We are a consumer brand for school building sets and have our products made under contract. Our robotics classes need a wheeled, ball-collecting student robot, built from a construction kit, for their final projects.

1. It drives up to one ball on a flat classroom floor, takes hold of it, carries it along and lets it go. The ball is 42.5 mm across and weighs 45 g.
2. We expect to sell 50,000 a year.
3. Students build it and take it apart by hand, without tools or glue. Its parts must serve for other machines afterwards. Motors and controller may come as closed units.
4. It must join the sets that schools own: round holes on an 8 mm pitch in 8 mm layers, round pins of 4.8 mm, and cross-shaped axles 4.8 mm over blades 1.8 mm thick.
5. Ground speed with the ball is at least 0.3 m/s.
6. It measures its own travel in steps of 1 mm or finer.
7. Ready to run, it weighs no more than 850 g.
8. Parked with its collector lowered, it fits a tray 400 mm long, 180 mm wide and 200 mm high, cables included.
9. In use, nothing but wheels touches the floor.
10. Power comes from a rechargeable 7.4 V pack. A student changes it by hand while the robot stands on the table. It cannot be latched in the wrong way round, and taking it out cuts all power.
11. One charge lasts a one-hour lesson with every motor working hard for a third of the time.
12. It charges within 6 hours from our 10 V adapter, which has a 3.5 x 1.35 mm plug.
13. One key stops all motors, even if the student's code hangs.
14. It takes four of our sensors, which have six-pole modular plugs with an offset latch, and connects to a computer by USB type B.

---

## What the floor and the ball ask for

At the mass limit, robot and ball weigh 0.895 kg x 9.81 = 8.8 N, so a drive wheel carries up to about 4.4 N. The drive wheels are 81.6 mm across, or 256 mm a turn; 0.3 m/s then needs 70 rpm. With a tyre friction of 0.8 (assumed), a wheel slips at 4.4 x 0.8 x 0.0408 = 0.14 N m.

Parts that must serve again rule out a purpose-made chassis. The structure is beams, blocks, pins and axles on the 8 mm grid. Only the motor units and the controller are closed.

## Three layout choices

| Choice | Taken | Rejected, and why |
|---|---|---|
| Collector | Fixed fork and a paddle that rakes the ball in | Roller over the ball: a hard ball needs its height right within about a millimetre, and the grid moves in 8 mm steps. Scoop: a 7.6 mm beam edge meets the ball below its centre and rolls it away |
| Running gear | Two driven wheels, two castors | Four driven wheels: every turn scrubs the tyres sideways, so wheel counts no longer tell travel |
| Controller | Above the drive motors | Behind them: 96 mm of motor, 111 mm of controller and 100 mm of cable loop behind the axle, with 116 mm of fork ahead, make 423 mm; the tray is 400 |

The controller lies face down, so that the pack lifts out of the top. The price is that display and keys face the floor, about 100 mm up. A second stop key therefore stands on top, beside the pack.

## Holding a round ball with square beams

Each prong is two 11-hole beams side by side. The gap is 40.2 mm and starts 29 mm over the floor, where the ball is 39.6 mm wide. The ball's crown therefore runs between the prongs with 0.3 mm a side. One layer further out would leave 56.2 mm, and the ball would wander.

Half bushes on a cross axle through each prong narrow the way to 32.3 mm and stop the ball. The paddle, three beams or 23.8 mm wide, passes between them with 4.2 mm a side. It holds the ball against them when it hangs about 93 degrees below level. The ball then bears 109 mm from the pivot, on the straight part of the beams, which ends at 112 mm.

## A paddle pivot ahead of its motor

Fixing the paddle to the motor's hub would need the motor 24 mm further forward for the same reach, which takes load off the castors. Instead a 24 x 24 mm parallelogram on each side carries the motion to a pivot 24 mm ahead of the hub. Its travel is 20 to 137 degrees below level:

- At 20 degrees, coupler and bearer are 24 x sin 20 = 8.2 mm apart between centres, which leaves 0.6 mm between 7.6 mm beams.
- At 137 degrees, the blade's centre line passes 16.4 mm from the hub. Less 3.8 mm of beam and 12 mm of motor nose, that also leaves 0.6 mm.

There are no hard stops, so the controller must keep to this range. Its encoder counts only from switch-on; how it finds its zero must be settled before release.

The top end is also the worst for the pins. In a stall, 0.41 N m on a lever of 8.2 mm is 50 N, or 25 N a side.

## One servo for three axes

All three axes use the same unit, which makes 150,000 a year from one set of moulds. A bought 32 mm can motor drives 48:1 of spur gears (4 x 3 x 2 x 2). A worm would hold the arm without power, but wastes much of the torque. With spur gears there is no brake, and the arm can sink when power goes.

| Axis | Needed | Rated / stall | What carries it |
|---|---|---|---|
| Wheel | 0.14 N m at slip | 0.17 / 0.41 N m | Axle at the hub face, whole weight on one wheel: 8.8 N x 12.1 mm / 7.5 mm³ = 14 MPa |
| Arm | 0.056 N m: ball 0.44 N x 0.112 m, and three 4 g beams centred 56 mm out | 0.17 / 0.41 N m | Output teeth in a stall: 41 N / (3.9 x 1 x 0.3) = 35 MPa |
| Castors | none | none | Two flanges on the upright axle |

The output runs in two plain journals only about 7 mm apart. A wheel load 24 mm from their middle puts 4.4 x 24 / 7 + 2.2 = 17 N on one of them. Their play lets a wheel lean 0.85 degrees.

A 32-tooth encoder wheel on the 10-tooth motor pinion turns 15 times per hub turn. Its 12 windows give 180 pulses, or 360 edges: one a degree.

## Pieces, materials and how they are formed

| Family | Material | Process and what it asks |
|---|---|---|
| Beams, blocks, bushes, rims | ABS | Injection moulding; holes drafted 0.6 degrees to 4.9 mm at mid-thickness, pockets between them keep walls even |
| Pins, stop key | PA6 | Injection moulding, parted lengthwise; slots let them spring |
| Cross axles | Acetal | Injection moulding, gated in one end |
| Gears | PA6-GF30, PA6, acetal | Injection moulding, most with a ring gate |
| Servo cases, controller shells | ABS | Injection moulding; seam steps lean 3 degrees so that the mould halves shut on a slope |
| Pack tray and lid | PC-ABS V0 | Injection moulding; flame-retardant round the cells |
| Window; key mat | PC; silicone | Injection moulding; pressed and cured |
| Tyres | Natural rubber | Pressed and cured |
| Battery contacts | Phosphor bronze | Progressive die, nickel-plated |
| Cell pads | Foam | Die-cut |
| Circuit boards | FR4 | Placed and reflowed |

Most rigid joints use pins with four ribs, 4.96 mm over the ribs in a 4.9 mm hole. Most moving joints use plain 4.7 mm pins.

Bought parts are the motors, steel needle rollers as gear pins, two 1.5 Ah pouch cells, display, loudspeaker, optical sensors, stop switch, charge lamps, connectors and screws.

## Cables, build order and service

Three flat six-wire cables run from the controller's rear to the servos in free loops. None crosses a moving joint, because all three servo cases are fixed to the frame.

The factory closes servos, controller and pack with screws, and snaps the stop key into the controller from above. Students pin rails to the controller, add the tower with arm servo and paddle, then the two side frames, which a tie joins underneath. Plugs go in by hand, those of the arm servo and the inner two sensors before the tower is added. A servo comes out by pulling its pins and axles.

The pack unlatches from above; the arm's cable arches over it and is pushed aside first. Walls in the bay fit a slot in the pack's floor. A pack put in backwards stands on them, 6 mm too high at that end and, even if it tilts, at least 3 mm too high at the latches.

## Against the brief

| Target | Verdict |
|---|---|
| Take, carry and release a 42.5 mm ball | To be tested: 0.3 mm a side, so it needs good aim; a ball over about 42.9 mm jams, so the buyer must be asked for the ball's tolerance. The paddle's reach, which is kept short for the sake of the floor, must be tried with the ball too |
| 50,000 a year | Not shown: moulding and stamping suit it, but cavities and cycle times must be worked out; not costed |
| By hand, reusable | To be tested for pin wear |
| 8 mm grid, pins, axles | Met: 8 mm pitch and layers, 4.8 mm pins, axles 4.8 over 1.8 mm; their grip in the schools' own pieces is to be tested |
| 0.3 m/s | Met: 82 rpm at rated torque, 0.35 m/s; at the pack's 6.4 V cut-off, 70 rpm still leaves 0.355 x (1 - 70 / 121) = 0.15 N m before losses in fuses and motor bridge, and rolling on a flat floor takes far less |
| Steps of 1 mm | Met: 256 / 360 = 0.71 mm; gear play comes on top |
| 850 g | Met by estimate, 735 g; to be weighed |
| Tray 400 x 180 x 200 mm | Met: about 350 x 159 x 175 mm with the paddle hanging |
| Only wheels touch | Met by estimate, hard braking aside: at the worst place the paddle clears by 13 mm. The arm servo may sag an estimated 2.6 degrees in its pins, and over some 95 mm that takes 4.3 mm, which leaves 13 - 4.3 = 8.7 mm for pivot play. With its three long beams pinned one hole lower, the paddle would clear by only 13 - 8 = 5 mm and could brush the floor |
| 7.4 V pack: change, polarity, cut-off | Met: two 3.7 V cells; latches pressed by hand; backwards, at least 3 mm too high to latch; lifting it parts both supply contacts |
| One-hour lesson | To be tested: about 0.7 A for motors and 0.3 A for electronics give 1.5 / 1.0 = 1.5 h. At rated torque a motor takes about 0.7 A, more than the 0.6 A that its fuse is sure to hold. Hard work for a third of the time, in short spells, heats the fuse only like a steady 0.7 x √(1/3) = 0.40 A; how long a spell it bears must be tested. If too short, the fuse must be one that holds over 0.7 A and still opens in a stall |
| Charge in 6 h | To be tested: 1.5 Ah / 0.39 A = 3.8 h, plus the taper. The jack takes the 3.5 x 1.35 mm plug |
| Stop key | To be tested: a latch shuts the motor bridges off without the processors. The back key, which clears it, is underneath; so that nobody reaches under a running robot, a second stop key on the controller's upper side clears the same latch. It is red, 7.2 mm across, and ends 1.5 mm above the pack. It takes the middle pin hole of the rear right tower and presses a switch on the main board. Pulling the pack is the other stop from above |
| Four sensors, USB | USB met: a type B socket behind an 11.2 x 10.1 mm window. Sensors to be tested: there are four sockets, but the arm servo stands 8.5 mm in front of the inner two, too close to push in a 14 mm plug. Those two must be plugged in before the tower is added, and changing them means taking it off. Once home, a plug has 13 of its 14 mm inside the controller, which leaves 8.5 - 1 = 7.5 mm for its cable to bend; that must be tried with the arm's own plug, which stands out 3 mm and its latch 5 mm, and cable in the gap. Failing that, the tower must move a hole forward, and its joints to the rails, the paddle's hold on the ball and the balance be worked out again |

The castors stay down even with the ball's weight at the raised tip. By estimated masses, arm servo, paddle, fork and ball make about 18 kg mm ahead of the axle, controller and drive servos 27 behind it. That is at rest: how hard the robot may brake before it pitches forward isn't shown, and must be worked out and set as a limit in the controller.

design.py (build123d, millimetres) builds the pieces and their assembly, and ends with product, the parts list, where each made piece names the folder of its shop programs. Part 1 of 3:

FILE: design.py
"""Two-wheeled ball collector with a fork and a swinging paddle, built from a moulded beam-and-pin kit."""

import functools
import math
from collections import defaultdict

from build123d import *


# ---------------------------------------------------------------- sizes: the building system
DRAFT = 1  # degrees on moulded walls
FINE_DRAFT = 0.6  # in seats, on ribs and on tall walls
SHUT_DRAFT = 3  # on the steps of a seam, where the halves of a mould shut on each other
LEAD_IN, SEAT_LEAD_IN = 0.3, 0.4  # chamfers on holes and shaft ends; on the seats and spigots that meet as a case is shut
PITCH = 8
BEAM_W = 7.6
BEAM_T = 7.8
HOLE_D = 4.9
MOUTH_D = 5.6
MOUTH_DEPTH = 0.9
POCKET_L, POCKET_W, POCKET_RING_R, POCKET_FLOOR = 3.8, 5.4, 3.75, 1.2  # the waisted pockets between holes
BEND = math.degrees(math.atan2(4, 3))  # of the bent beam: the 3-4-5 triangle
AXLE_D, AXLE_BLADE, AXLE_SHORT = 4.8, 1.8, 0.4  # over the blades; a blade; under its length on the grid
AXLE_GRIP = 0.08  # by which a cross hole is tighter than its axle; it is meant to be slid along by hand
PIN_D, SMOOTH_PIN_D, PIN_BORE = 4.8, 4.7, 3.2
PIN_LIP_D, PIN_COLLAR, PIN_LIP, PIN_END = 5.5, 1.7, 7, 7.8  # lip and end are measured from the collar's middle
PIN_LIP_W, PIN_DETENT_D, PIN_DETENT_W = 3.8, 5.3, 2.4
PIN_RIBS, PIN_RIB, PIN_RIB_R, PIN_RIB_SHORT = 4, 0.08, 0.5, 1.2  # friction ribs: their number, height and radius, and how far from the tip they end
SCAR_ROOM = 0.5  # a gate is sunk by that much, or the face opposite is relieved, so that its scar meets nothing
PIN_GATE_X = PIN_LIP_D / 2 - SCAR_ROOM  # the floor of the notch in a pin's collar
PIN_SLOT_W, PIN_SLOT_L, PIN_WINDOW = 1.2, 6, (1.8, 13)  # the slot in each end, and the window of a long pin
BUSH_D, BUSH_WAIST_D, BUSH_FLANGE, BUSH_NOTCH_D = 7.6, 6.8, 1, 2
TOOTH_L = 18
STOP_D, STOP_T = 6.2, 1  # flanges of the swivel axle

# ---------------------------------------------------------------- sizes: wheels
TYRE_D, TYRE_W, TREAD_BLOCKS, TYRE_STRETCH = 81.6, 15, 24, 0.8  # its bore is that much under the rim
RIM_D, RIM_W, RIM_WALL, RIM_GROOVE, SPOKES, SPOKE_EYE_R = 62, 13, 1.4, 1.4, 6, 24
CASTOR_D, CASTOR_T, CASTOR_HOLES, CASTOR_HOLE_R = 24, 3.8, 6, 7.2

# ---------------------------------------------------------------- sizes: servo (hub at the origin, encoder side +Z)
CASE_WALL = 1.2
CASE_ROUND = 0.5  # between its walls and floors
NOSE_R, NOSE_HALF, NOSE_STEP = 12, 5.7, -12.6
NECK_HALF, BODY_HALF, DRUM_HALF = 8, 12, 19.8
DRUM_AT, DRUM_R, DRUM_BLEND, BODY_R = (-64, -16), 19.6, 2.2, 20.2
BODY_FRONT, BODY_REAR, BODY_TOP = -35, -84, 4
REAR_LUG_X, REAR_LUG_Y = (-72, -64, -56), 8
NECK_LUG_X, NECK_LUG_Y = (-24, -16, -8), -16
CROSS_LUG_X = -80
CARRIER_HALF, CARRIER_GAP = 10, 0.7  # the gap is that at the seam, along the case; it narrows toward the carrier's faces
PLATE_Z, PLATE_T, PLATE_R = 5, 1.5, 16.8
SERVO_REAR, SERVO_PORT_Y = -96, -16.5
LONG_SCREWS, NECK_SCREW = ((-80.5, -27.5), (-80.5, 0.4)), (-16.5, -8.2)
LONG_SCREW_SEAT, NECK_SCREW_SEAT = -11.5, -5.8
PILOT_D, CLEAR_D, HEAD_D = 1.8, 2.4, 4.6  # for tapping screws ST2.2
EAR_R, EAR_TOP = 3.3, {1: 15.5, -1: -13.8}  # round the case screws, on the encoder side and the motor side
SPIGOT_R, SPIGOT_L, SPIGOT_PLAY = 2.2, 4, 0.07  # round each case screw; they enter before any gear pin does
BUMP_TOP, BUMP_BLEND = 16, 1.4
HUB_R, HUB_FACE, HUB_BACK, HUB_STUB, HUB_STUB_END, JOURNAL_R = 12, 11.9, 6.3, 6.8, 8.9, 5
HUB_RECESS_W, HUB_RECESS = 3.6, 0.5  # the shallow cross between its pin holes
JOURNAL_PLAY = 0.06  # on the radius: the output tilts 0.85 degrees on its journals; its teeth would rub at 1.2, the hubs at 1.9
NOSE_FLOOR = (2.9, 4.1)  # the wall that carries the output journal
CAN_D, CAN_L, CAN_SHAFT_D, CAN_SHAFT_L, CAN_FLAT, CAN_BOSS_D, CAN_SCREW_R = 32, 19.5, 2, 7, 0.3, 6, 12.5  # size 500 can motor
GEAR_PIN_D, GEAR_BORE, SLEEVE_R, BOSS_R, SEAT_PLAY = 2, 2.1, 2.2, 2.2, 0.02  # the play is that of the motor's boss
# The seats that slip over the pins' free ends take up the scatter of two mouldings; the scar of a gear's ring gate turns in their funnel.
SLIP_SEAT_D, SLIP_FUNNEL = 2.12, 0.65
GEAR_PIN_L, SHORT_PIN_L, LONG_PIN_L, PIN_END_PLAY = 13.8, 11.8, 17.8, 0.4  # needle rollers DIN 5402, which are never longer than their size
FIRST_PIN_Z = 4.3
# Tooth forms: pressure angle, addendum and dedendum. The fine stages have long teeth, whose contact ratio stays over 1.1 with all play taken up.
STUB, FULL, FINE_PINION, FINE = (25, 0.85, 1.25), (25, 1, 1.25), (20, 0.95, 1.35), (20, 1.05, 1.35)
BACKLASH, ROOT_ROUND, RIM = 0.12, 0.35, 2.4  # in modules: off each tooth; the height of the round root; what a wheel keeps under its roots
# teeth, module, profile shift and form of each toothed rim; 48 to 1 in all
PINION, FIRST_IDLER, FIRST_WHEEL, ENCODER = (10, 0.4, 0.4, FINE_PINION), (30, 0.4, -0.4, FINE), (40, 0.4, -0.2, FINE), (32, 0.4, -0.4, FINE)
SECOND_PINION, SECOND_WHEEL = (9, 0.6, 0.2, STUB), (27, 0.6, -0.2, FULL)
THIRD_PINION, THIRD_WHEEL = (10, 0.8, 0.15, STUB), (20, 0.8, -0.15, FULL)
LAST_PINION, LAST_IDLER, OUTPUT_WHEEL = (10, 1, 0.05, FULL), (13, 1, 0.05, STUB), (20, 1, -0.15, STUB)
FIRST_LAYER, SECOND_LAYER, THIRD_LAYER, LAST_LAYER, ENCODER_LAYER = (6.9, 9.2), (2.7, 5.2), (-5.2, -1.7), (-1.5, 2.5), (10.3, 11.5)
SLEEVE_END, SHORT_SLEEVE_END, TOP_SLEEVE_END, END_PLAY = 5.2, 4, 14, 0.2
OUTPUT_HALF, THRUST_W = 2.4, 1  # half the width of the output gear's teeth, and the rings that take its end thrust
ENCODER_WINDOWS = 12
ENCODER_BOARD_L, ENCODER_BOARD_W, ENCODER_BOARD_T, ENCODER_BOARD_Y = 27, 11.8, 1, -25.6
FORK_L, FORK_W, FORK_H, FORK_GAP = 4, 5.5, 5.7, 3  # along the wheel's way; from lamp to detector
PORT_HEADER_AT, MOTOR_HEADER_AT = (-0.3, -3.6), (-6.8, -3.6)  # the rows of their pins on the encoder board

# ---------------------------------------------------------------- sizes: keyed connectors inside
# ways, pitch, and the header's length, width and depth
SIX_WAY, TWO_WAY, CELL_WAY, STACK_WAY = (6, 1.25, 9.3, 3.2, 4.2), (2, 1.25, 4.3, 3.2, 4.2), (3, 2, 8, 4.5, 5.6), (6, 1.27, 11, 5.7, 5.6)
HEADER_WALL, HEADER_FLOOR, KEY_W = 0.5, 1, 1
PLUG_GRIP, PLUG_TIGHT = 1.4, 0.06  # a plug stands that far out of its header, and is that much larger than its seat

# ---------------------------------------------------------------- sizes: brick (middle of its face at the origin, back up)
BRICK_L, BRICK_W, BRICK_CORNER, BRICK_WALL = 111, 71.8, 3, 1.6
BRICK_ROUND = BRICK_WALL / 2  # between walls and floors of brick and pack
BEVEL_H, BEVEL_W, SEAM_Z, SEAM_HALF, SHOULDER_Z, BACK_Z, PACK_TOP = 5, 7, 15.5, 47, 23.5, 39.5, 48
SEAM_PLAY = 0.12  # at each step of the seam
BAY_L, BAY_W, BAY_WALL, PANEL_L, PANEL_Y = 86.2, 58.8, 1.5, 32, 33
SIDE_COLUMN_X, SIDE_ROW_X, SIDE_HOLE_Z = 16, (24, 32), (4, 12, 20)
TOWER_X, TOWER_Y = 48, (8, 16, 24)
VENT_X, VENT_W, VENT_Z = (-7.5, -2.5, 2.5, 7.5), 1.1, (1.8, 13)
FACE_GROOVE_W, FACE_GROOVE, DIMPLE_D, DIMPLE = 0.8, 0.25, 4, 0.12  # the lines that link window and keys; the dimple on the pack
POST_X, POST_Y = 34, 25
MAIN_BOARD_L, MAIN_BOARD_W, MAIN_BOARD_T, MAIN_BOARD_Z = 107, 56, 1.6, 18
PANEL_BOARD_X, PANEL_BOARD_W, PANEL_BOARD_T, PANEL_BOARD_Z = (-36.6, 38.5), 43.6, 1.6, 6.5
PANEL_SCREWS = ((-2, -17), (-2, 17), (35, -15), (35, 15))
DISPLAY_X, VIEW_L, VIEW_W, GLASS_L, GLASS_W, GLASS_Z = -23, 26, 40.6, 32, 43.6, 2.7
KEYS = ((11, 0), (11, 14), (11, -14), (24, 0))  # enter, left, right and back
MAT_X, MAT_L, MAT_W, MAT_T, PIP_Z, KEY_TRAVEL = 16.5, 28, 42, 0.8, 4.3, 0.9
SPEAKER_AT = (17, -9)
# the second stop key, in the middle hole of the rear right tower: its head's top and underside are measured from the tower's top
STOP_KEY_AT, STOP_KEY_D, STOP_KEY_TOP, STOP_KEY_TRAVEL = (-TOWER_X, -TOWER_Y[1]), 7.2, 10, 0.5
STOP_SWITCH_W, STOP_SWITCH_H = 5.2, 1.5
PORT_Y = (21, 7, -7, -21)  # sensors 1 to 4 in front; the first three also motors A, B and C at the rear
USB_Y, USB_W, USB_H, USB_L, USB_LEG, USB_LEG_D = -19.7, 12, 11, 16.5, 10.3, 2.3  # USB type B socket
SOCKET_W, SOCKET_H, SOCKET_L, SOCKET_DEPTH = 13, 12.5, 12.5, 11  # 6P6C modular socket, latch offset
# a board socket's six legs, from pin 1, and its two pegs: across it, and behind its mouth
SOCKET_PINS, SOCKET_PEGS = [((2.5 - k) * 1.27, 10.5 - k % 2 * 2.54) for k in range(6)], ((-3.81, 4.15), (3.81, 4.15))
SOCKET_PIN_HOLE, SOCKET_PEG_HOLE = 0.9, 2.4
SOCKET_LEGS, SOCKET_PLAY = 8, 0.1  # the servo's socket snaps into an opening of that width
SOCKET_ARM_W, SOCKET_ARM_ROOT, SOCKET_LEG_T = 4.6, 3, 0.8  # its spring arms: their width, their root behind the mouth, their legs
SNAP_SLIT, SNAP_ROOM = 0.6, 0.2  # round the spring arms of that socket and of the charging jack; past their barbs
PLUG_W, PLUG_H, PLUG_L, PLUG_DROP, LATCH_W, LATCH_OFFSET, LATCH_TAIL = 9.6, 6.6, 14, 1, 3, 2.4, 2
PACK_WALL, PACK_PLAY, LID_T, LID_HUMP_W = 1.6, 0.3, 1.4, 55.4
TAB_W, TAB_T, TAB_END, TAB_RECESS, GRIP_END, GRIP_Y = 14, 1.1, 24.4, 0.6, 29.5, 32.7  # the pack's latch and its ribbed grip
BARB_Z, BARB, BARB_W = 26.2, 0.7, 8
CELL_L, CELL_W, CELL_T, CELL_X, CELL_PLAY = 51.5, 34, 8, 11, 0.5  # two pouch cells 803450, one on the other
FOAM_L, FOAM_W, FOAM_T, FOAM_CORNER = 40, 26, 4, 3
LID_SCREW_Y, LID_SCREW_SEAT = 22, 36.5
PACK_BOARD_X, PACK_BOARD_W, PACK_BOARD_L, PACK_BOARD_T, PACK_BOARD_Z, PACK_SCREW_Y = -31.3, 18, 50, 1.6, 30, 21.5
CONTACT_T, CONTACT_W, CONTACT_FOOT, CONTACT_HEAD, CONTACT_BEND, CONTACT_R = 0.25, 4, 4, 2.5, 62, 0.8
CONTACT_X, CONTACT_Y = -34.8, 19.5
GUARD_GAP, GUARD_T, GUARD_L = 6.4, 1.1, 27  # the walls beside the contacts
JACK_Z, JACK_D, JACK_L, JACK_WALL = 43.7, 4.6, 9.5, 3.1
JACK_DEPTH, JACK_ARM_W = 8, 1.4  # of its bore; its spring arms
LAMP_D, LAMP_HOLE, LAMP_Y = 3, 2.9, (6.5, 11.5)  # the charge lamps beside the jack
STACK_AT, SPEAKER_HEADER_X = (22, 12), -4  # the connector between the two boards; the loudspeaker's, whose pins end beside the glass
CELL_HEADERS, JACK_HEADER_AT = ((5.5, -9.5), (5.5, 9.5)), (1, -16.6)  # on the pack board: lower cell, upper cell; jack and lamps

# ---------------------------------------------------------------- sizes: the model (x from the drive axis, z over it)
AXLE_Z = TYRE_D / 2
DRIVE_Y, WHEEL_Y, WHEEL_TURN = 6 * PITCH, 9 * PITCH, 45
BRICK_X, BRICK_Z = -76, 60
HANGER_Z = 7 * PITCH
RAIL_Z, TOWER_Z = BRICK_Z + SIDE_HOLE_Z[2], 12 * PITCH
UPRIGHT_X = (4, 20)
ARM_HUB = (84, 88)
LINK = 3 * PITCH  # each side of the arm's parallelogram
ARM_DOWN, ARM_RANGE = 48, (20, 137)
PADDLE_HOLES, BALL_KG = 14, 0.045  # the ball is raked along the floor; its whole weight is taken at the paddle's tip
PRONG_X, TOOTH_X = 4 * PITCH, 8 * PITCH
CASTOR_X, SWIVEL_HOLES = -104, 5.5
RATED_TORQUE, STALL_TORQUE, FREE_SPEED = 0.17, 0.41, 140 * 6  # N m and degrees a second at a hub, with 7.4 V at the motor


# ---------------------------------------------------------------- sketches and features that many pieces share
def polar(length, angle, start=(0, 0)):
    return start[0] + length * math.cos(math.radians(angle)), start[1] + length * math.sin(math.radians(angle))


def bearing(a, b):
    return math.degrees(math.atan2(b[1] - a[1], b[0] - a[0]))


def outline(points, r=0.0):
    with BuildSketch() as sketch:
        Polygon(*points, align=None)
        if r:
            fillet(sketch.vertices(), r)
    return sketch.sketch


def oblong(x0, x1, y0, y1, r=0.0):
    (x0, x1), (y0, y1) = sorted((x0, x1)), sorted((y0, y1))
    return outline([(x0, y0), (x1, y0), (x1, y1), (x0, y1)], r)


def centred(length, width, r=0.0, at=(0, 0)):
    return oblong(at[0] - length / 2, at[0] + length / 2, at[1] - width / 2, at[1] + width / 2, r)


def discs(r, *centres):
    with BuildSketch() as sketch:
        with Locations(*(centres or [(0, 0)])):
            Circle(r)
    return sketch.sketch


def slot(a, b, width):
    with BuildSketch() as sketch:
        with Locations(((a[0] + b[0]) / 2, (a[1] + b[1]) / 2)):
            SlotCenterToCenter(math.dist(a, b), width, rotation=bearing(a, b))
    return sketch.sketch


def cross(tight=0.0, at=(0, 0), turn=0.0):
    """The section of an axle."""
    r, flank = (AXLE_D - tight) / 2, (AXLE_BLADE - tight) / 2
    tip = math.degrees(math.asin(flank / r))
    with BuildSketch() as sketch:
        with BuildLine():
            for blade in (0, 90, 180, 270):
                ThreePointArc(polar(r, blade - tip), polar(r, blade), polar(r, blade + tip))
                Polyline(polar(r, blade + tip), polar(flank * math.sqrt(2), blade + 45), polar(r, blade + 90 - tip))
        make_face()
    return sketch.sketch.moved(Location(at, turn))


def drafted(sketch, z0, z1, taper=DRAFT, on=Plane.XY):
    """A sketch drawn out from z0 to z1, narrowing as it goes."""
    solids = extrude(sketch, abs(z1 - z0), dir=(0, 0, 1), taper=taper, mode=Mode.PRIVATE).solids()
    return [(s if z1 > z0 else s.mirror(Plane.XY)).moved(on.location * Pos(0, 0, z0)) for s in solids]


def pad(sketch, z0, *ends, taper=DRAFT, on=Plane.XY):
    add([s for z in ends for s in drafted(sketch, z0, z, taper, on)])


def pocket(sketch, z0, z1, taper=DRAFT, on=Plane.XY):
    """Cut in from its mouth at z0 to its floor at z1."""
    add(drafted(sketch, z0, z1, taper, on), mode=Mode.SUBTRACT)


def dished(sketch, z0, z1, r, taper=DRAFT):
    """A sketch drawn out from z0 to z1, and rounded all round its face at z1."""
    with BuildPart(mode=Mode.PRIVATE) as body:
        pad(sketch, z0, z1, taper=taper)
        fillet(body.edges().group_by(Axis.Z)[-1 if z1 > z0 else 0], r)
    return body.part


def turned(profile, mirrored=False, arc=360):
    """A body round Z from (r, z) corners; mirrored: the corners are those of the upper half."""
    corners = profile + [(r, -z) for r, z in reversed(profile) if z] if mirrored else profile
    with BuildPart() as body:
        with BuildSketch(Plane.XZ):
            Polygon(*corners, align=None)
        revolve(axis=Axis.Z, revolution_arc=arc)
    return body.part


@functools.cache
def pin_hole(taper):
    step, slope = BEAM_T / 2 - MOUTH_DEPTH, math.tan(math.radians(taper))
    waist = [(HOLE_D / 2, 0)] if taper else []
    return turned(waist + [(HOLE_D / 2 + step * slope, step), (MOUTH_D / 2, step), (MOUTH_D / 2 + slope, PITCH / 2), (0, PITCH / 2)], mirrored=True)


def pin_holes(*places, taper=FINE_DRAFT):
    """Drafted to their middle; without taper where one core pin forms the whole hole."""
    with Locations(*places):
        add(pin_hole(taper), mode=Mode.SUBTRACT)


def cross_core(z0, z1, at=(0, 0), turn=0.0, on=Plane.XY):
    """Chamfered at its mouth, z0; from there it is drafted to z1, where it grips the axle."""
    throat = z0 + math.copysign(LEAD_IN, z1 - z0)
    loose = AXLE_GRIP - 2 * abs(z1 - throat) * math.tan(math.radians(FINE_DRAFT))
    return loft([cross(tight, at, turn).moved(on.location * Pos(0, 0, z)) for z, tight in ((z0, loose - 2 * LEAD_IN), (throat, loose), (z1, AXLE_GRIP))],
        ruled=True, mode=Mode.PRIVATE)


def cross_bar(z0, z1, tips):
    """A length of axle; its blades taper on all sides toward the ends that tips names."""
    sections = []
    for end, way in ((z0, 1), (z1, -1)):
        sections += [(end, 2 * SEAT_LEAD_IN), (end + way * 2 * LEAD_IN, 0)][::way] if end in tips else [(end, 0)]
    add(loft([cross(tight).moved(Pos(0, 0, z)) for z, tight in sections], ruled=True, mode=Mode.PRIVATE))


def bore(r, mouth, floor, *centres, lead_in=SEAT_LEAD_IN, taper=0.0):
    """A round seat with a chamfered mouth."""
    throat, slope = mouth + math.copysign(lead_in, floor - mouth), math.tan(math.radians(taper))
    with Locations(*(centres or [(0, 0)])):
        add(turned([(0, mouth), (r + lead_in, mouth), (r - lead_in * slope, throat), (r - abs(floor - mouth) * slope, floor), (0, floor)]),
            mode=Mode.SUBTRACT)


def spigot(r, root, tip, *centres, lead_in=SEAT_LEAD_IN, taper=0.0):
    """A round peg with a chamfered tip."""
    neck = r - (abs(tip - root) - lead_in) * math.tan(math.radians(taper))
    with Locations(*(centres or [(0, 0)])):
        add(turned([(0, root), (r, root), (neck, tip - math.copysign(lead_in, tip - root)), (neck - lead_in, tip), (0, tip)]))


def cross_pocket(z0, z1, at=(0, 0), turn=0.0, on=Plane.XY):
    add(cross_core(z0, z1, at, turn, on), mode=Mode.SUBTRACT)


def cross_hole(half=BEAM_T / 2, at=(0, 0), turn=0.0, on=Plane.XY):
    for way in (1, -1):
        cross_pocket(way * half, 0, at, turn, on)


@functools.cache
def web_pockets():
    """The upper and the lower one."""
    mouth = Plane.XY.offset(BEAM_T / 2)
    with BuildPart() as upper:
        with BuildSketch(mouth) as waist:
            Rectangle(POCKET_L, POCKET_W)
            with Locations((-PITCH / 2, 0), (PITCH / 2, 0)):
                Circle(POCKET_RING_R, mode=Mode.SUBTRACT)
            fillet([v for v in waist.vertices() if abs(v.Y) > POCKET_W / 4], 0.25)
        extrude(amount=(POCKET_FLOOR - BEAM_T) / 2)
        draft(upper.faces().filter_by(lambda face: abs(face.normal_at().Z) < 0.5), mouth, -FINE_DRAFT)
    return [upper.part, upper.part.mirror(Plane.XY)]


def pockets_between(holes, z=0.0):
    with Locations(*[Location(((a[0] + b[0]) / 2, (a[1] + b[1]) / 2, z), (0, 0, bearing(a, b))) for a, b in zip(holes, holes[1:])]):
        add(web_pockets(), mode=Mode.SUBTRACT)


def row(count, angle=0.0):
    return [polar(k * PITCH, angle) for k in range(count)]


# ---------------------------------------------------------------- beams
def straight_beam(count):
    holes = row(count)
    with BuildPart() as beam:
        pad(slot(holes[0], holes[-1], BEAM_W), 0, BEAM_T / 2, -BEAM_T / 2)
        pin_holes(*holes)
        pockets_between(holes)
    return beam.part


def angled_beam(long, short, angle, cross_long=False, cross_short=False):
    """The corner hole lies at the origin, the long leg along X."""
    legs = (row(long), 0, cross_long), (row(short, angle), angle, cross_short)
    with BuildPart() as beam:
        with BuildSketch(mode=Mode.PRIVATE) as shape:
            for holes, _, _ in legs:
                add(slot(holes[0], holes[-1], BEAM_W))
            fillet(shape.vertices().sort_by_distance((*polar(BEAM_W / 2, angle / 2), 0))[0], 0.4)
        pad(shape.sketch, 0, BEAM_T / 2, -BEAM_T / 2)
        pin_holes((0, 0))
        for holes, turn, crossed in legs:
            pin_holes(*holes[1 : len(holes) - crossed])
            pockets_between(holes)
            if crossed:
                cross_hole(at=holes[-1], turn=turn)
    return beam.part


def make_beam_3():
    return straight_beam(3)


def make_beam_7():
    return straight_beam(7)


def make_beam_9():
    return straight_beam(9)


def make_beam_11():
    return straight_beam(11)


def make_beam_13():
    return straight_beam(13)


def make_beam_15():
    return straight_beam(15)


def make_l_beam_3x5():
    return angled_beam(5, 3, 90)


def make_l_beam_2x4():
    return angled_beam(4, 2, 90, cross_long=True)


def make_bent_beam():
    return angled_beam(6, 4, 180 - BEND, cross_long=True, cross_short=True)


# ---------------------------------------------------------------- pins, axles and connectors
def pin_end(d, tip):
    """Corners from the collar to the tip."""
    return [(d / 2, PIN_COLLAR / 2), (d / 2, tip - 0.1), (d / 2 - 0.1, tip), (0, tip)]


def lips(d, width, end, turn=0.0):
    """Two lips, d across and narrow enough to duck into a hole; both their flanks slope, so that a firm pull lets them go."""
    way = math.copysign(1, end)
    catch = end - way * (PIN_END - PIN_LIP)
    with BuildPart(mode=Mode.PRIVATE) as pair:
        add(turned([(0, catch), (HOLE_D / 2, catch), (d / 2, catch + way * 0.15), (d / 2, catch + way * 0.4), (SMOOTH_PIN_D / 2 - 0.15, end),
            (0, end)]))
        Box(PITCH, width, 6 * PITCH, rotation=(0, 0, turn), mode=Mode.INTERSECT)
    add(pair.part)


def tip_slot(turn):
    return centred(PIN_SLOT_W, PITCH).rotate(Axis.Z, turn)


def spring_end(tip, floor, turn=0.0):
    """Gives a pin's end its bore, its lips and the slot that lets them pass a hole."""
    lips(PIN_LIP_D, PIN_LIP_W, tip, turn)
    pocket(discs(PIN_BORE / 2), tip, floor, 0)
    pocket(tip_slot(turn), tip, tip - math.copysign(PIN_SLOT_L, tip), 0)


def friction_ribs(*tips):
    """Round ribs between the slots, from the collar toward each tip: they grip and centre a hole whichever way the pin is turned."""
    section = discs(PIN_RIB_R, *[polar(PIN_D / 2 + PIN_RIB - PIN_RIB_R, (k + 0.5) * 360 / PIN_RIBS) for k in range(PIN_RIBS)])
    for tip in tips:
        pad(section, math.copysign(PIN_COLLAR / 2, tip), tip - math.copysign(PIN_RIB_SHORT, tip), taper=0)


def gate_notch(z0):
    """A flat across the collar, in which the gate's scar stays clear of the hole's recess."""
    pocket(oblong(PIN_GATE_X, PITCH, -PITCH, PITCH), z0, PIN_COLLAR / 2, 0)


def snap_pin(d, layers):
    """The collar lies at z = 0; one layer goes on below it, the others above."""
    tip = (layers - 2) * PITCH + PIN_END
    collar = [(PIN_LIP_D / 2, -PIN_COLLAR / 2), (PIN_LIP_D / 2, PIN_COLLAR / 2)]
    with BuildPart() as pin:
        add(turned([(r, -z) for r, z in reversed(pin_end(d, PIN_END))] + collar + pin_end(d, tip)))
        if d == PIN_D:
            friction_ribs(tip, -PIN_END)
        gate_notch(-PIN_COLLAR / 2)
        if layers > 2:  # a detent for the middle layer springs into a window; the tip's slot lies across that
            lips(PIN_DETENT_D, PIN_DETENT_W, PIN_END)
            pocket(tip_slot(0), *PIN_WINDOW, 0)
        spring_end(-PIN_END, 0)
        spring_end(tip, 0, 90 * (layers - 2))
    return pin.part


def make_friction_pin():
    return snap_pin(PIN_D, 2)


def make_long_pin():
    return snap_pin(PIN_D, 3)


def make_smooth_pin():
    return snap_pin(SMOOTH_PIN_D, 2)


def make_long_smooth_pin():
    return snap_pin(SMOOTH_PIN_D, 3)


def make_axle_pin():
    """The pin points up from the collar, the axle down."""
    with BuildPart() as pin:
        add(turned([(0, 0), (PIN_LIP_D / 2, 0), (PIN_LIP_D / 2, PIN_COLLAR / 2), *pin_end(PIN_D, PIN_END)]))
        gate_notch(0)
        cross_bar(-PIN_END, 0, [-PIN_END])
        friction_ribs(PIN_END)
        spring_end(PIN_END, 1.2)
    return pin.part


def cross_axle(length):
    half = (length * PITCH - AXLE_SHORT) / 2
    with BuildPart() as axle:
        cross_bar(-half, half, [-half, half])
    return axle.part


def make_axle_2():
    return cross_axle(2)


def make_axle_5():
    return cross_axle(5)


SWIVEL_MIDDLE = CASTOR_D / 2 + (SWIVEL_HOLES - 1) * PITCH / 2 + AXLE_SHORT / 2  # over the floor


def make_swivel_axle():
    """Two stop flanges carry the robot's weight from the bush above them to the cross block below."""
    low, high = CASTOR_D / 2 + BEAM_W / 2 + 0.1 - SWIVEL_MIDDLE, AXLE_Z - REAR_LUG_Y - PITCH - BEAM_T / 2 - SWIVEL_MIDDLE
    with BuildPart() as axle:
        add(cross_axle(SWIVEL_HOLES))
        pad(discs(STOP_D / 2), low, low + STOP_T, taper=0)
        pad(discs(STOP_D / 2), high, high - STOP_T, taper=0)
    return axle.part


def make_axle_6():
    return cross_axle(6)


def make_axle_7():
    return cross_axle(7)


def make_axle_10():
    return cross_axle(10)


def flanged_sleeve(length):
    half = length / 2
    with BuildPart() as sleeve:
        add(turned([(BUSH_WAIST_D / 2, half - BUSH_FLANGE - 0.5), (BUSH_D / 2, half - BUSH_FLANGE), (BUSH_D / 2, half), (0, half)], mirrored=True))
        cross_hole(half)
    return sleeve.part


def bush_notches():
    return discs(BUSH_NOTCH_D / 2, *[polar(BUSH_D / 2, 45 + 90 * k) for k in range(4)])


def make_bush():
    """One flange is notched between the blades."""
    with BuildPart() as bush:
        add(flanged_sleeve(BEAM_T))
        pocket(bush_notches(), BEAM_T / 2, BEAM_T / 2 - BUSH_FLANGE + 0.2)
    return bush.part


def make_half_bush():
    return flanged_sleeve(BEAM_T / 2)


def make_axle_joiner():
    return flanged_sleeve(BEAM_T + PITCH)


def make_pin_joiner():
    with BuildPart() as joiner:
        Cylinder(BEAM_W / 2, BEAM_T + PITCH)
        pin_holes((0, 0, PITCH / 2), (0, 0, -PITCH / 2), taper=0)
        pocket(centred(MOUTH_D, 2 * MOUTH_DEPTH + 0.2), -PITCH / 2, PITCH / 2, 0, Plane.XZ)  # window for the pins' lips
    return joiner.part


def axle_eye(y, half, way):
    """Rounds a block's end about a cross hole along X, at y; way points to that end."""
    with BuildSketch(Plane.YZ, mode=Mode.PRIVATE) as corners:
        with Locations((y + way * PITCH / 2, 0)):
            Rectangle(PITCH, 2 * PITCH)
        with Locations((y, 0)):
            Circle(BEAM_T / 2, mode=Mode.SUBTRACT)
    extrude(corners.sketch, 2 * PITCH, both=True, mode=Mode.SUBTRACT)
    cross_hole(half, (y, 0), on=Plane.YZ)


def waist_eye(y, way):
    """Sinks the middle of an eye, so that a rim stands at each side, and slits it."""
    with BuildSketch(Plane.YZ, mode=Mode.PRIVATE) as skin:
        with Locations((y + way * 0.5, 0)):
            Rectangle(PITCH + 1, 2 * PITCH)
        add(slot((y, 0), (y - way * PITCH, 0), BUSH_WAIST_D), mode=Mode.SUBTRACT)
    extrude(skin.sketch, BEAM_W / 2 - 1.3, both=True, mode=Mode.SUBTRACT)
    pocket(centred(4, 1.1, at=(0, y)), BEAM_T / 2, -BEAM_T / 2, 0)


def make_cross_block():
    """The pin hole lies along Z at the origin, the cross hole along X one pitch above it."""
    with BuildPart() as block:
        pad(slot((0, 0), (0, 2 * PITCH), BEAM_W), 0, BEAM_T / 2, -BEAM_T / 2)
        pocket(centred(2 * PITCH, PITCH, at=(0, 2.4 * PITCH)), PITCH, -PITCH, 0)
        axle_eye(PITCH, BEAM_W / 2, 1)
        waist_eye(PITCH, 1)
        pin_holes((0, 0))
    return block.part


def make_swivel_block():
    """A pin hole along Z between two cross holes along X."""
    with BuildPart() as block:
        pad(centred(BEAM_W, 3 * PITCH + 1), 0, BEAM_T / 2, -BEAM_T / 2)
        for way in (1, -1):
            axle_eye(way * PITCH, BEAM_W / 2, way)
            waist_eye(way * PITCH, way)
        pin_holes((0, 0))
    return block.part


def make_split_block():
    """Two pin holes along Z over a fork with a cross hole along X."""
    half, holes = (PITCH + BEAM_W) / 2, [(-PITCH / 2, 0), (PITCH / 2, 0)]
    with BuildPart() as block:
        with BuildSketch(mode=Mode.PRIVATE) as shape:
            add(discs(BEAM_W / 2, *holes))
            add(oblong(-half, half, 0, -2 * PITCH + 1))
            add(oblong(-PITCH / 2, PITCH / 2, 0, 2.2))
            add(oblong(-PITCH / 2 - 0.05, PITCH / 2 + 0.05, -PITCH / 2, -2 * PITCH), mode=Mode.SUBTRACT)
            fillet([v for v in shape.vertices() if abs(v.X) < PITCH / 2 + 0.1 and v.Y > -PITCH], 0.3)
        pad(shape.sketch, 0, BEAM_T / 2, -BEAM_T / 2)
        with BuildSketch(Plane.YZ):
            with Locations((-1.5 * PITCH, 0)):
                Rectangle(PITCH, 2 * PITCH)
            with Locations((-PITCH, 0)):
                Circle(BEAM_T / 2, mode=Mode.SUBTRACT)
        extrude(amount=2 * PITCH, both=True, mode=Mode.SUBTRACT)
        for way in (1, -1):
            cross_pocket(way * half, way * PITCH / 2, (-PITCH, 0), on=Plane.YZ)
        pin_holes(*holes)
    return block.part


def make_tooth():
    """The cross hole lies along Z; the blade points to -Y."""
    with BuildPart() as tooth:
        for depth, wide, thick in ((2.6, 2.6, 2.1), (7, 3, 2.1), (13, 2.3, 1.7), (TOOTH_L - 1, 1.2, 1), (TOOTH_L, 0.7, 0.6)):
            with BuildSketch(Plane.XZ.offset(depth)):
                Ellipse(wide, thick)
        loft()
        pad(discs(BUSH_D / 2), 0, BEAM_T / 2, -BEAM_T / 2)
        cross_hole()
    return tooth.part


# ---------------------------------------------------------------- wheels
def make_rim():
    r, half = RIM_D / 2, RIM_W / 2
    floor = r - RIM_GROOVE
    inner = floor - RIM_WALL
    with BuildPart() as rim:
        add(turned([(floor, 1.1), (r, 1.3), (r, 2.5), (floor, 2.7), (floor, half - 1.5), (r, half - 1.3), (r, half), (inner + 0.2, half),
            (inner, 0)], mirrored=True))
        with BuildPart(mode=Mode.PRIVATE) as spoke:  # two ribs that meet at an eye, with a web between them
            pad(outline([(3, -4.6), (inner + 0.6, -2), (inner + 0.6, 2), (3, 4.6)]), 0, 2.8, -2.8)
            pad(discs(2.9, (SPOKE_EYE_R, 0)), 0, 3.4, -3.4)
            for way in (1, -1):
                pocket(outline([(4.4, -1.7), (6.6, -2.9), (SPOKE_EYE_R - 3.6, -1.5), (SPOKE_EYE_R - 3.6, 1.5), (6.6, 2.9), (4.4, 1.7)], 0.6),
                    way * 3, way * 0.7)
                pocket(discs(1.6, (SPOKE_EYE_R, 0)), way * 3.4, 0)
        with PolarLocations(0, SPOKES):
            add(spoke.part)
        pad(discs(4.2), 0, BEAM_T / 2, -BEAM_T / 2)
        cross_hole()
    return rim.part


def make_tyre():
    r, seat, half = TYRE_D / 2, (RIM_D - TYRE_STRETCH) / 2, TYRE_W / 2
    step = 360 / TREAD_BLOCKS
    with BuildPart() as tyre:
        with BuildSketch(Plane.XZ):
            with BuildLine():
                rib = RIM_D / 2 - RIM_GROOVE + 0.2  # lies in the rim's middle groove
                Polyline((r - 7, half - 0.7), (seat, half - 1), (seat, 1.1), (rib, 0.9), (rib, -0.9), (seat, -1.1), (seat, 1 - half),
                    (r - 7, 0.7 - half))
                ThreePointArc((r - 7, 0.7 - half), (r - 1.5, 0), (r - 7, half - 0.7))
            make_face()
        revolve(axis=Axis.Z)
        with PolarLocations(0, TREAD_BLOCKS):
            add(turned([(r, 0), (r - 0.3, 2.6), (r - 3, 2.9), (r - 3, 0)], mirrored=True, arc=0.7 * step))
        with PolarLocations(0, TREAD_BLOCKS, step / 2):
            add(turned([(r - 1.3, 0), (r - 1.5, 3.8), (r - 3.2, 6.3), (r - 5.2, half), (r - 6.6, half), (r - 6.9, 0)], mirrored=True,
                arc=0.62 * step))
    return tyre.part


def make_castor_wheel():
    r, half = CASTOR_D / 2, CASTOR_T / 2
    with BuildPart() as wheel:
        add(turned([(r, 0), (r - 0.1, half - 0.4), (r - 0.5, half), (r - 1.5, half), (r - 1.7, 0.8), (4, 0.8), (BUSH_D / 2, half), (0, half)],
            mirrored=True))
        pocket(discs(2.3, *[polar(CASTOR_HOLE_R, 360 * k / CASTOR_HOLES) for k in range(CASTOR_HOLES)]), half, -half, 0)
        cross_hole(half)
    return wheel.part


# ---------------------------------------------------------------- servo
def centres(a, b):
    return a[1] * ((a[0] + b[0]) / 2 + a[2] + b[2])


def tip_radius(count, module, shift, form):
    return module * (count / 2 + shift + form[1])


def root_radius(count, module, shift, form):
    return module * (count / 2 + shift - form[2])


def rim_radius(rim):
    """How far out a wheel may be dished."""
    return root_radius(*rim) - RIM * rim[1]


LAST_IDLER_AT = polar(centres(OUTPUT_WHEEL, LAST_IDLER), 170)
THIRD_GEAR_AT = polar(centres(LAST_IDLER, LAST_PINION), 202, LAST_IDLER_AT)
SECOND_GEAR_AT = polar(centres(THIRD_WHEEL, THIRD_PINION), 167, THIRD_GEAR_AT)
FIRST_GEAR_AT = polar(centres(SECOND_WHEEL, SECOND_PINION), 230, SECOND_GEAR_AT)
ENCODER_AT = polar(centres(PINION, ENCODER), 180, DRUM_AT)


def first_idler_at():
    """Where it meshes with both the motor's pinion and the first wheel."""
    a, b, c = centres(PINION, FIRST_IDLER), centres(FIRST_IDLER, FIRST_WHEEL), math.dist(DRUM_AT, FIRST_GEAR_AT)
    return polar(a, bearing(DRUM_AT, FIRST_GEAR_AT) - math.degrees(math.acos((a * a + c * c - b * b) / (2 * a * c))), DRUM_AT)


FIRST_IDLER_AT = first_idler_at()
FORK_ON_BOARD = (ENCODER_AT[0] - DRUM_AT[0], PLATE_Z + PLATE_T + ENCODER_BOARD_W / 2 - sum(ENCODER_LAYER) / 2)
CAN_SCREWS = [polar(CAN_SCREW_R, angle, DRUM_AT) for angle in (90, 270)]


def body_outline(inset=0.0):
    """The side view of the gear case behind the neck; its sloping edge clears a bent beam on the neck lug."""
    r, rear, front, top = BODY_R - inset, BODY_REAR + inset, BODY_FRONT - inset, BODY_TOP - inset
    a, b = polar(r, -110, DRUM_AT), polar(r, BEND - 90, DRUM_AT)
    with BuildSketch() as sketch:
        with BuildLine():
            ThreePointArc(a, polar(r, -90, DRUM_AT), b)
            Polyline(b, (front, b[1] + (front - b[0]) * math.tan(math.radians(BEND))), (front, top), (rear, top),
                (rear, a[1] + (a[0] - rear) * math.tan(math.radians(20))), a)
        make_face()
        fillet([v for v in sketch.vertices() if min(abs(v.X - rear), abs(v.X - front)) < 0.01], 3 - inset)
    return sketch.sketch


def neck_outline(inset=0.0, front=None):
    """The neck; it ends in the round nose, or square at front."""
    r = NOSE_R - inset
    rear = [(-44 + inset / 2, r), (-51 + inset, BODY_TOP - inset / 2), (-51 + inset, -6), (-42, -r)]
    with BuildSketch() as sketch:
        with BuildLine():
            Polyline((front or 0, r), *rear, (front or 0, -r), close=bool(front))
            if not front:
                ThreePointArc((0, -r), (r, 0), (0, r))
        make_face()
    return sketch.sketch


def drum_outline(side, inset=0.0):
    """Round over the motor; on the encoder side its upper rear quarter is square."""
    r, (x, y) = DRUM_R - inset, DRUM_AT
    if side < 0:
        return discs(r, DRUM_AT)
    with BuildSketch() as sketch:
        with BuildLine():
            ThreePointArc((x - r, y), polar(r, -45, DRUM_AT), (x, y + r))
            Polyline((x, y + r), (x - r, y + r), (x - r, y))
        make_face()
        fillet(sketch.vertices().sort_by_distance((x - r, y + r, 0))[0], 3 - inset)
    return sketch.sketch


def carrier_zone(gap=0.0):
    """The part of the case's wall that belongs to the dark carrier."""
    return outline([(-110, 9), (-110, -42), (-44 + gap, -42), (-82 + gap, 9)])


def rear_lug_outline():
    with BuildSketch() as sketch:
        add(slot((REAR_LUG_X[0], REAR_LUG_Y), (REAR_LUG_X[-1], REAR_LUG_Y), BEAM_W))
        add(oblong(REAR_LUG_X[0] - BEAM_W / 2, REAR_LUG_X[-1] + BEAM_W / 2, BODY_TOP - 0.9, REAR_LUG_Y))
    return sketch.sketch


def bump_outline(inset=0.0):
    return oblong(SERVO_REAR + 1 + inset, BODY_REAR + 4, -12 + inset, BODY_TOP - 1 - inset, 3 - inset)


def case_room(side, wall=CASE_WALL):
    """The hollow of a case half, before its bosses."""
    with BuildPart() as room:
        pad(drum_outline(side, wall), 0, side * (DRUM_HALF - wall))
        fillet(room.edges().group_by(Axis.Z)[-1 if side > 0 else 0], DRUM_BLEND - wall)
        for shape, half in ((neck_outline(min(wall, 1)), NOSE_FLOOR[1]), (neck_outline(wall, NOSE_STEP - wall), NECK_HALF),
                (body_outline(wall), BODY_HALF)):
            add(dished(shape, 0, side * (half - wall), CASE_ROUND))
    return room.part


def carrier_cut(side):
    """The cut-out in a case half that the carrier's wall fills."""
    return drafted(carrier_zone(CARRIER_GAP), 0, side * CARRIER_HALF, SHUT_DRAFT)[0]


def lug_foot(side, proud=0.2, taper=DRAFT):
    """The pad on the wall under a rear lug: its face is drafted toward the seam, and its ends spread."""
    x0, x1 = REAR_LUG_X[0] - BEAM_W / 2, REAR_LUG_X[-1] + BEAM_W / 2
    spread, lean = (PITCH * math.tan(math.radians(angle)) for angle in (SHUT_DRAFT, taper))
    return loft([oblong(x0 - spread, x1 + spread, BODY_TOP - 0.9, BODY_TOP + proud - lean),
        oblong(x0, x1, BODY_TOP - 0.9, BODY_TOP + proud).moved(Pos(0, 0, side * PITCH))], ruled=True, mode=Mode.PRIVATE)

def case_half(side):
    """side 1: over the encoder."""
    neck_floor, body_floor, drum_floor = (side * (half - CASE_WALL / 2) for half in (NECK_HALF, BODY_HALF, DRUM_HALF))
    ear_top, (pin_floor, deep_floor) = EAR_TOP[side], (side * (length + PIN_END_PLAY) / 2 for length in (GEAR_PIN_L, LONG_PIN_L))
    with BuildPart() as case:
        pad(drum_outline(side), 0, side * DRUM_HALF)
        fillet(case.edges().group_by(Axis.Z)[-1 if side > 0 else 0], DRUM_BLEND)
        pad(neck_outline(), 0, side * NECK_HALF)
        pad(body_outline(), 0, side * BODY_HALF)
        pocket(oblong(NOSE_STEP, 2 * NOSE_R, -2 * NOSE_R, 2 * NOSE_R), side * NECK_HALF, side * NOSE_HALF)
        if side > 0:
            with BuildPart() as bump:
                pad(bump_outline(), CARRIER_HALF, BUMP_TOP)
                fillet(bump.edges().group_by(Axis.Z)[-1], BUMP_BLEND)
        pad(discs(EAR_R, *LONG_SCREWS), side * CARRIER_HALF, ear_top)
        add(case_room(side), mode=Mode.SUBTRACT)
        add(carrier_cut(side), mode=Mode.SUBTRACT)
        with BuildPart(mode=Mode.PRIVATE) as bosses:  # the screws' ears go on inside
            pad(discs(EAR_R, *LONG_SCREWS), drum_floor, side * CARRIER_HALF)
            add(case_room(side, CASE_WALL / 2), mode=Mode.INTERSECT)
        add(bosses.part)
        spigot(SPIGOT_R, side * CARRIER_HALF, side * (CARRIER_HALF - SPIGOT_L), *LONG_SCREWS, taper=FINE_DRAFT)
        if side > 0:
            add(dished(oblong(SERVO_REAR + 1 + CASE_WALL, BODY_REAR - 0.6, -12 + CASE_WALL, BODY_TOP - 1 - CASE_WALL, 1.8), CARRIER_HALF,
                BUMP_TOP - CASE_WALL, CASE_ROUND), mode=Mode.SUBTRACT)
        # bearing of the output gear, under a recess for the hub
        pocket(discs(NOSE_R - 1.1), side * NOSE_HALF, side * NOSE_FLOOR[1])
        bore(JOURNAL_R + JOURNAL_PLAY, side * NOSE_FLOOR[0], side * NOSE_HALF, lead_in=LEAD_IN)
        # seats of the gear pins: they grip on the motor side, where the pins are set, and slip on from the encoder side
        first_top = FIRST_LAYER[1] + END_PLAY if side > 0 else SECOND_LAYER[0] - 2 * END_PLAY
        short, long = side * (SHORT_SLEEVE_END + END_PLAY), side * (SLEEVE_END + END_PLAY)
        seats = [(LAST_IDLER_AT, neck_floor, short, pin_floor), (THIRD_GEAR_AT, neck_floor, short if side > 0 else long, pin_floor),
            (SECOND_GEAR_AT, body_floor, long, deep_floor), (FIRST_GEAR_AT, body_floor, first_top, FIRST_PIN_Z + pin_floor)]
        if side > 0:
            seats += [(at, drum_floor, TOP_SLEEVE_END + END_PLAY, PLATE_Z + SHORT_PIN_L + PIN_END_PLAY) for at in (FIRST_IDLER_AT, ENCODER_AT)]
        else:  # ribs brace the tall seat
            for angle in (0, 100, 270):
                pad(slot(FIRST_GEAR_AT, polar(4.5, angle, FIRST_GEAR_AT), 1.5), body_floor, first_top - 1, taper=FINE_DRAFT)
        seat_d, funnel = (SLIP_SEAT_D, SLIP_FUNNEL) if side > 0 else (GEAR_PIN_D, SEAT_LEAD_IN)
        for at, foot, mouth, floor in seats:
            pad(discs(BOSS_R, at), foot, mouth, taper=FINE_DRAFT)
            bore(seat_d / 2, mouth, floor, at, lead_in=funnel)
        pad(discs(EAR_R + 0.2, NECK_SCREW), neck_floor, 0, taper=FINE_DRAFT)
        if side > 0:
            spigot(SPIGOT_R, 0, -SPIGOT_L, NECK_SCREW, taper=FINE_DRAFT)
            pocket(discs(PILOT_D / 2, NECK_SCREW), -SPIGOT_L, NECK_HALF - CASE_WALL, FINE_DRAFT)
            pocket(discs(PILOT_D / 2, *LONG_SCREWS), CARRIER_HALF - SPIGOT_L, ear_top - 1, FINE_DRAFT)
        else:
            bore(SPIGOT_R + SPIGOT_PLAY, 0, -SPIGOT_L - END_PLAY, NECK_SCREW, taper=FINE_DRAFT)
            pocket(discs(HEAD_D / 2, NECK_SCREW), -NECK_HALF, NECK_SCREW_SEAT, FINE_DRAFT)
            pocket(discs(HEAD_D / 2 + 0.1, *LONG_SCREWS), -DRUM_HALF, LONG_SCREW_SEAT, FINE_DRAFT)
            pocket(discs(CLEAR_D / 2, NECK_SCREW), 0, NECK_SCREW_SEAT, 0)
            pocket(discs(CLEAR_D / 2 + 0.05, *LONG_SCREWS), SPIGOT_L - CARRIER_HALF, LONG_SCREW_SEAT, FINE_DRAFT)
            neck_holes = [(x, NECK_LUG_Y) for x in NECK_LUG_X]
            pad(slot(neck_holes[0], neck_holes[-1], BEAM_W), 0, BEAM_T / 2, -BEAM_T / 2)
            pad(oblong(NECK_LUG_X[0] - 2, NECK_LUG_X[-1] + 2, NECK_LUG_Y + 3, -NOSE_R + 0.6), 0, -BEAM_T / 2)
            pin_holes(*neck_holes)
            pockets_between(neck_holes)
        # rear lug, on a pad that draws the other way
        rear_holes = [(x, REAR_LUG_Y) for x in REAR_LUG_X]
        pad(rear_lug_outline(), side * PITCH, side * (PITCH + BEAM_T / 2), side * (PITCH - BEAM_T / 2))
        add(lug_foot(side))
        pin_holes(*[(x, y, side * PITCH) for x, y in rear_holes])
        pockets_between(rear_holes, side * PITCH)
    return case.part


def make_gear_side_case():
    return case_half(1)


def make_motor_side_case():
    return case_half(-1)


CROSS_LUG = Plane((CROSS_LUG_X, REAR_LUG_Y, 0), (0, 0, 1), (1, 0, 0))
SERVO_PORT = Plane((SERVO_REAR, SERVO_PORT_Y, 0), (0, 0, 1), (1, 0, 0))
BOARD_POSTS = [DRUM_AT[0] + way * ENCODER_BOARD_L / 2 for way in (-1, 1)]


def make_motor_carrier():
    top, ends = PLATE_Z + PLATE_T, (CARRIER_HALF, -CARRIER_HALF)
    with BuildPart() as carrier:
        with BuildSketch(mode=Mode.PRIVATE) as wall:
            add(body_outline())
            add(carrier_zone(), mode=Mode.INTERSECT)
        pad(wall.sketch, PLATE_Z, *ends)
        for z, floor in zip(ends, (top, PLATE_Z)):
            add(dished(body_outline(CASE_WALL + 0.2), z, floor, CASE_ROUND, FINE_DRAFT), mode=Mode.SUBTRACT)
        for angle in range(-108, -58, 7):  # grip ribs
            pad(discs(0.8).moved(Location(polar(BODY_R - 0.4, angle, DRUM_AT), angle + 180)), PLATE_Z, *ends, taper=FINE_DRAFT)
        pad(discs(SPIGOT_R + 1.2, *LONG_SCREWS), PLATE_Z, *ends, taper=FINE_DRAFT)
        pad(discs(PLATE_R, DRUM_AT), PLATE_Z, top, taper=0)  # motor plate
        # socket box, and the block under the case's bump
        pad(oblong(SERVO_REAR, BODY_REAR + 1, SERVO_PORT_Y - 8, SERVO_PORT_Y + 8, 1), PLATE_Z, 8.2, -8.2)
        pad(oblong(SERVO_REAR + 1, BODY_REAR + 1, SERVO_PORT_Y + 7, BODY_TOP - 1, 1), PLATE_Z, CARRIER_HALF, -4)
        add(dished(oblong(SERVO_REAR + 2.5, BODY_REAR - 0.2, SERVO_PORT_Y + 8.4, BODY_TOP - 2.5, 1), CARRIER_HALF, -2.6, CASE_ROUND),
            mode=Mode.SUBTRACT)
        pocket(centred(SOCKET_W + 2 * SOCKET_PLAY, SOCKET_H + 2 * SOCKET_PLAY), 0, SOCKET_L, FINE_DRAFT, SERVO_PORT)
        pocket(centred(SOCKET_LEGS, SOCKET_H - 3), SOCKET_L, SOCKET_L + 1.8, 0, SERVO_PORT)
        # cross lug
        add(make_beam_3().moved(CROSS_LUG.location * Pos(-PITCH, 0, 0)))
        pad(oblong(BODY_REAR + 1.6, CROSS_LUG_X + 1, BODY_TOP - 1, BODY_TOP + 0.9), PLATE_Z, PITCH, -PITCH, taper=FINE_DRAFT)
        # slotted posts for the encoder board
        for x, way in zip(BOARD_POSTS, (1, -1)):
            pad(oblong(x - way * 1.2, x + way * 1.5, ENCODER_BOARD_Y - 1.3, ENCODER_BOARD_Y + ENCODER_BOARD_T + 1.3), PLATE_Z, top + 2.9,
                taper=FINE_DRAFT)
        pocket(oblong(BOARD_POSTS[0] - 0.15, BOARD_POSTS[1] + 0.15, ENCODER_BOARD_Y - 0.1, ENCODER_BOARD_Y + ENCODER_BOARD_T + 0.1), top + 3, top, 0)
        bore(CAN_BOSS_D / 2 + SEAT_PLAY, PLATE_Z, top, DRUM_AT, lead_in=LEAD_IN)
        bore(GEAR_PIN_D / 2, top, PLATE_Z, FIRST_IDLER_AT, ENCODER_AT, lead_in=LEAD_IN)
        pocket(discs(1.1, *CAN_SCREWS), top, PLATE_Z, 0)
        pocket(oblong(BODY_REAR + 1.9, BODY_REAR + 5.4, -23.6, -5.5, 0.8), top + CASE_ROUND, PLATE_Z - CASE_ROUND, 0)  # way for the leads and their plugs
        for z in ends:
            pocket(discs(CLEAR_D / 2 + 0.15, *LONG_SCREWS), z, PLATE_Z, FINE_DRAFT)
            bore(SPIGOT_R + SPIGOT_PLAY, z, z - math.copysign(SPIGOT_L + END_PLAY, z), *LONG_SCREWS, taper=FINE_DRAFT)
    return carrier.part


def teeth(count, module, shift, form):
    """An involute gear with round roots, and a tooth on +X."""
    alpha = math.radians(form[0])
    base, tip, root = module * count / 2 * math.cos(alpha), tip_radius(count, module, shift, form), root_radius(count, module, shift, form)
    start = max(base, root + ROOT_ROUND * module)

    def involute(angle):
        return math.tan(angle) - angle

    def half_tooth(r):
        return math.degrees((math.pi / 2 + 2 * shift * math.tan(alpha) - BACKLASH) / count + involute(alpha) - involute(math.acos(min(base / r, 1))))

    with BuildLine() as tooth:
        for way in (-1, 1):
            ThreePointArc(*[polar(r, way * half_tooth(r)) for r in (start, (start + tip) / 2, tip)])
        Line(polar(tip, -half_tooth(tip)), polar(tip, half_tooth(tip)))
        ThreePointArc(polar(start, half_tooth(start)), polar(root, 180 / count), polar(start, 360 / count - half_tooth(start)))
    with BuildSketch() as sketch:
        make_face([edge.rotate(Axis.Z, 360 * k / count) for k in range(count) for edge in tooth.edges()])
    return sketch.sketch


def dish(r0, r1, floor, face):
    add(turned([(r0, face), (r1, face), (r1 - 0.1, floor), (r0 + 0.1, floor)]), mode=Mode.SUBTRACT)


# the hollow of each dished wheel: its inner and outer radius, and its floor
IDLER_DISH, FIRST_DISH = ((2.4, rim_radius(rim), FIRST_LAYER[1] - 0.9) for rim in (FIRST_IDLER, FIRST_WHEEL))
SECOND_DISH, THIRD_DISH = (3.6, rim_radius(SECOND_WHEEL), SECOND_LAYER[1] - 1), (2.4, rim_radius(THIRD_WHEEL), THIRD_LAYER[0] + 1.6)


def gear(rims, sleeve, hollow=None, face=None):
    """Toothed rims, each with its two faces, on a sleeve that turns on a steel pin; the first rim may have a hollow in one face."""
    with BuildPart() as wheel:
        for rim, (z0, z1) in rims:
            pad(teeth(*rim), z0, z1, taper=0)
        hub = min(SLEEVE_R, *(root_radius(*rim) - 0.1 for rim, _ in rims))
        pad(discs(hub), sum(rims[0][1]) / 2, *sleeve, taper=FINE_DRAFT)
        if hollow:
            dish(*hollow, face)
        bore(GEAR_BORE / 2, *sleeve, lead_in=LEAD_IN)
    return wheel.part


def shaft_flat(tight=0.0):
    """What the flat takes off the motor's shaft."""
    return oblong(CAN_SHAFT_D / 2 - CAN_FLAT - tight, CAN_SHAFT_D, -CAN_SHAFT_D, CAN_SHAFT_D)


def make_motor_pinion():
    """Pressed on up to the end of the shaft's flat, which drives it."""
    foot, top = FIRST_LAYER[0], ENCODER_LAYER[1] + END_PLAY
    with BuildPart() as pinion:
        pad(teeth(*PINION), foot, top, taper=0)
        with BuildSketch(mode=Mode.PRIVATE) as seat:
            Circle(CAN_SHAFT_D / 2 - 0.03)
            add(shaft_flat(0.03), mode=Mode.SUBTRACT)
        pocket(seat.sketch, foot, top, 0)
        add(turned([(0, foot), (CAN_SHAFT_D / 2 + 0.2, foot), (0, foot + CAN_SHAFT_D / 2 + 0.2)]), mode=Mode.SUBTRACT)  # lead-in
    return pinion.part


def make_first_idler():
    return gear([(FIRST_IDLER, FIRST_LAYER)], (PLATE_Z + PLATE_T + END_PLAY, TOP_SLEEVE_END), IDLER_DISH, FIRST_LAYER[1])


def make_first_gear():
    foot = SECOND_LAYER[0] - END_PLAY
    return gear([(FIRST_WHEEL, FIRST_LAYER), (SECOND_PINION, (foot, FIRST_LAYER[0]))], (foot, FIRST_LAYER[1]), FIRST_DISH, FIRST_LAYER[1])


def make_second_gear():
    return gear([(SECOND_WHEEL, SECOND_LAYER), (THIRD_PINION, (THIRD_LAYER[0], SECOND_LAYER[0]))], (-SLEEVE_END, SLEEVE_END),
        SECOND_DISH, SECOND_LAYER[1])


def make_third_gear():
    return gear([(THIRD_WHEEL, THIRD_LAYER), (LAST_PINION, (THIRD_LAYER[1], LAST_LAYER[1]))], (-SLEEVE_END, SHORT_SLEEVE_END),
        THIRD_DISH, THIRD_LAYER[0])


def make_last_idler():
    return gear([(LAST_IDLER, LAST_LAYER)], (-SHORT_SLEEVE_END, SHORT_SLEEVE_END))


def make_encoder_wheel():
    with BuildPart() as wheel:
        add(gear([(ENCODER, ENCODER_LAYER)], (PLATE_Z + PLATE_T + END_PLAY, TOP_SLEEVE_END)))
        with BuildSketch(Plane.XY.offset(ENCODER_LAYER[0])):
            with PolarLocations(4.2, ENCODER_WINDOWS):
                Rectangle(1.6, 1.05)
        extrude(amount=ENCODER_LAYER[1] - ENCODER_LAYER[0], mode=Mode.SUBTRACT)
    return wheel.part


def make_output_gear():
    half, journal, rim = NOSE_FLOOR[0] - END_PLAY, PITCH - BEAM_T / 2 + MOUTH_DEPTH - 0.1, rim_radius(OUTPUT_WHEEL)
    with BuildPart() as wheel:
        pad(teeth(*OUTPUT_WHEEL), -OUTPUT_HALF, OUTPUT_HALF, taper=0)
        pad(discs(rim + THRUST_W), 0, half, -half)
        for way in (1, -1):
            dish(JOURNAL_R, rim, way * 0.9, way * half)
            spigot(JOURNAL_R, way * half, way * journal, lead_in=LEAD_IN)
            pad(centred(HUB_STUB, HUB_STUB, 0.6), way * journal, way * HUB_STUB_END, taper=FINE_DRAFT)
        cross_hole(HUB_STUB_END)
    return wheel.part


HUB_HOLES = [polar(PITCH, 90 * k) for k in range(4)]
HUB_SOCKET_FLOOR = HUB_STUB_END + END_PLAY + SCAR_ROOM  # clear of the gate on the square's end
HUB_CORES = [polar(PITCH + 0.2, 45 + 90 * k) for k in range(4)]
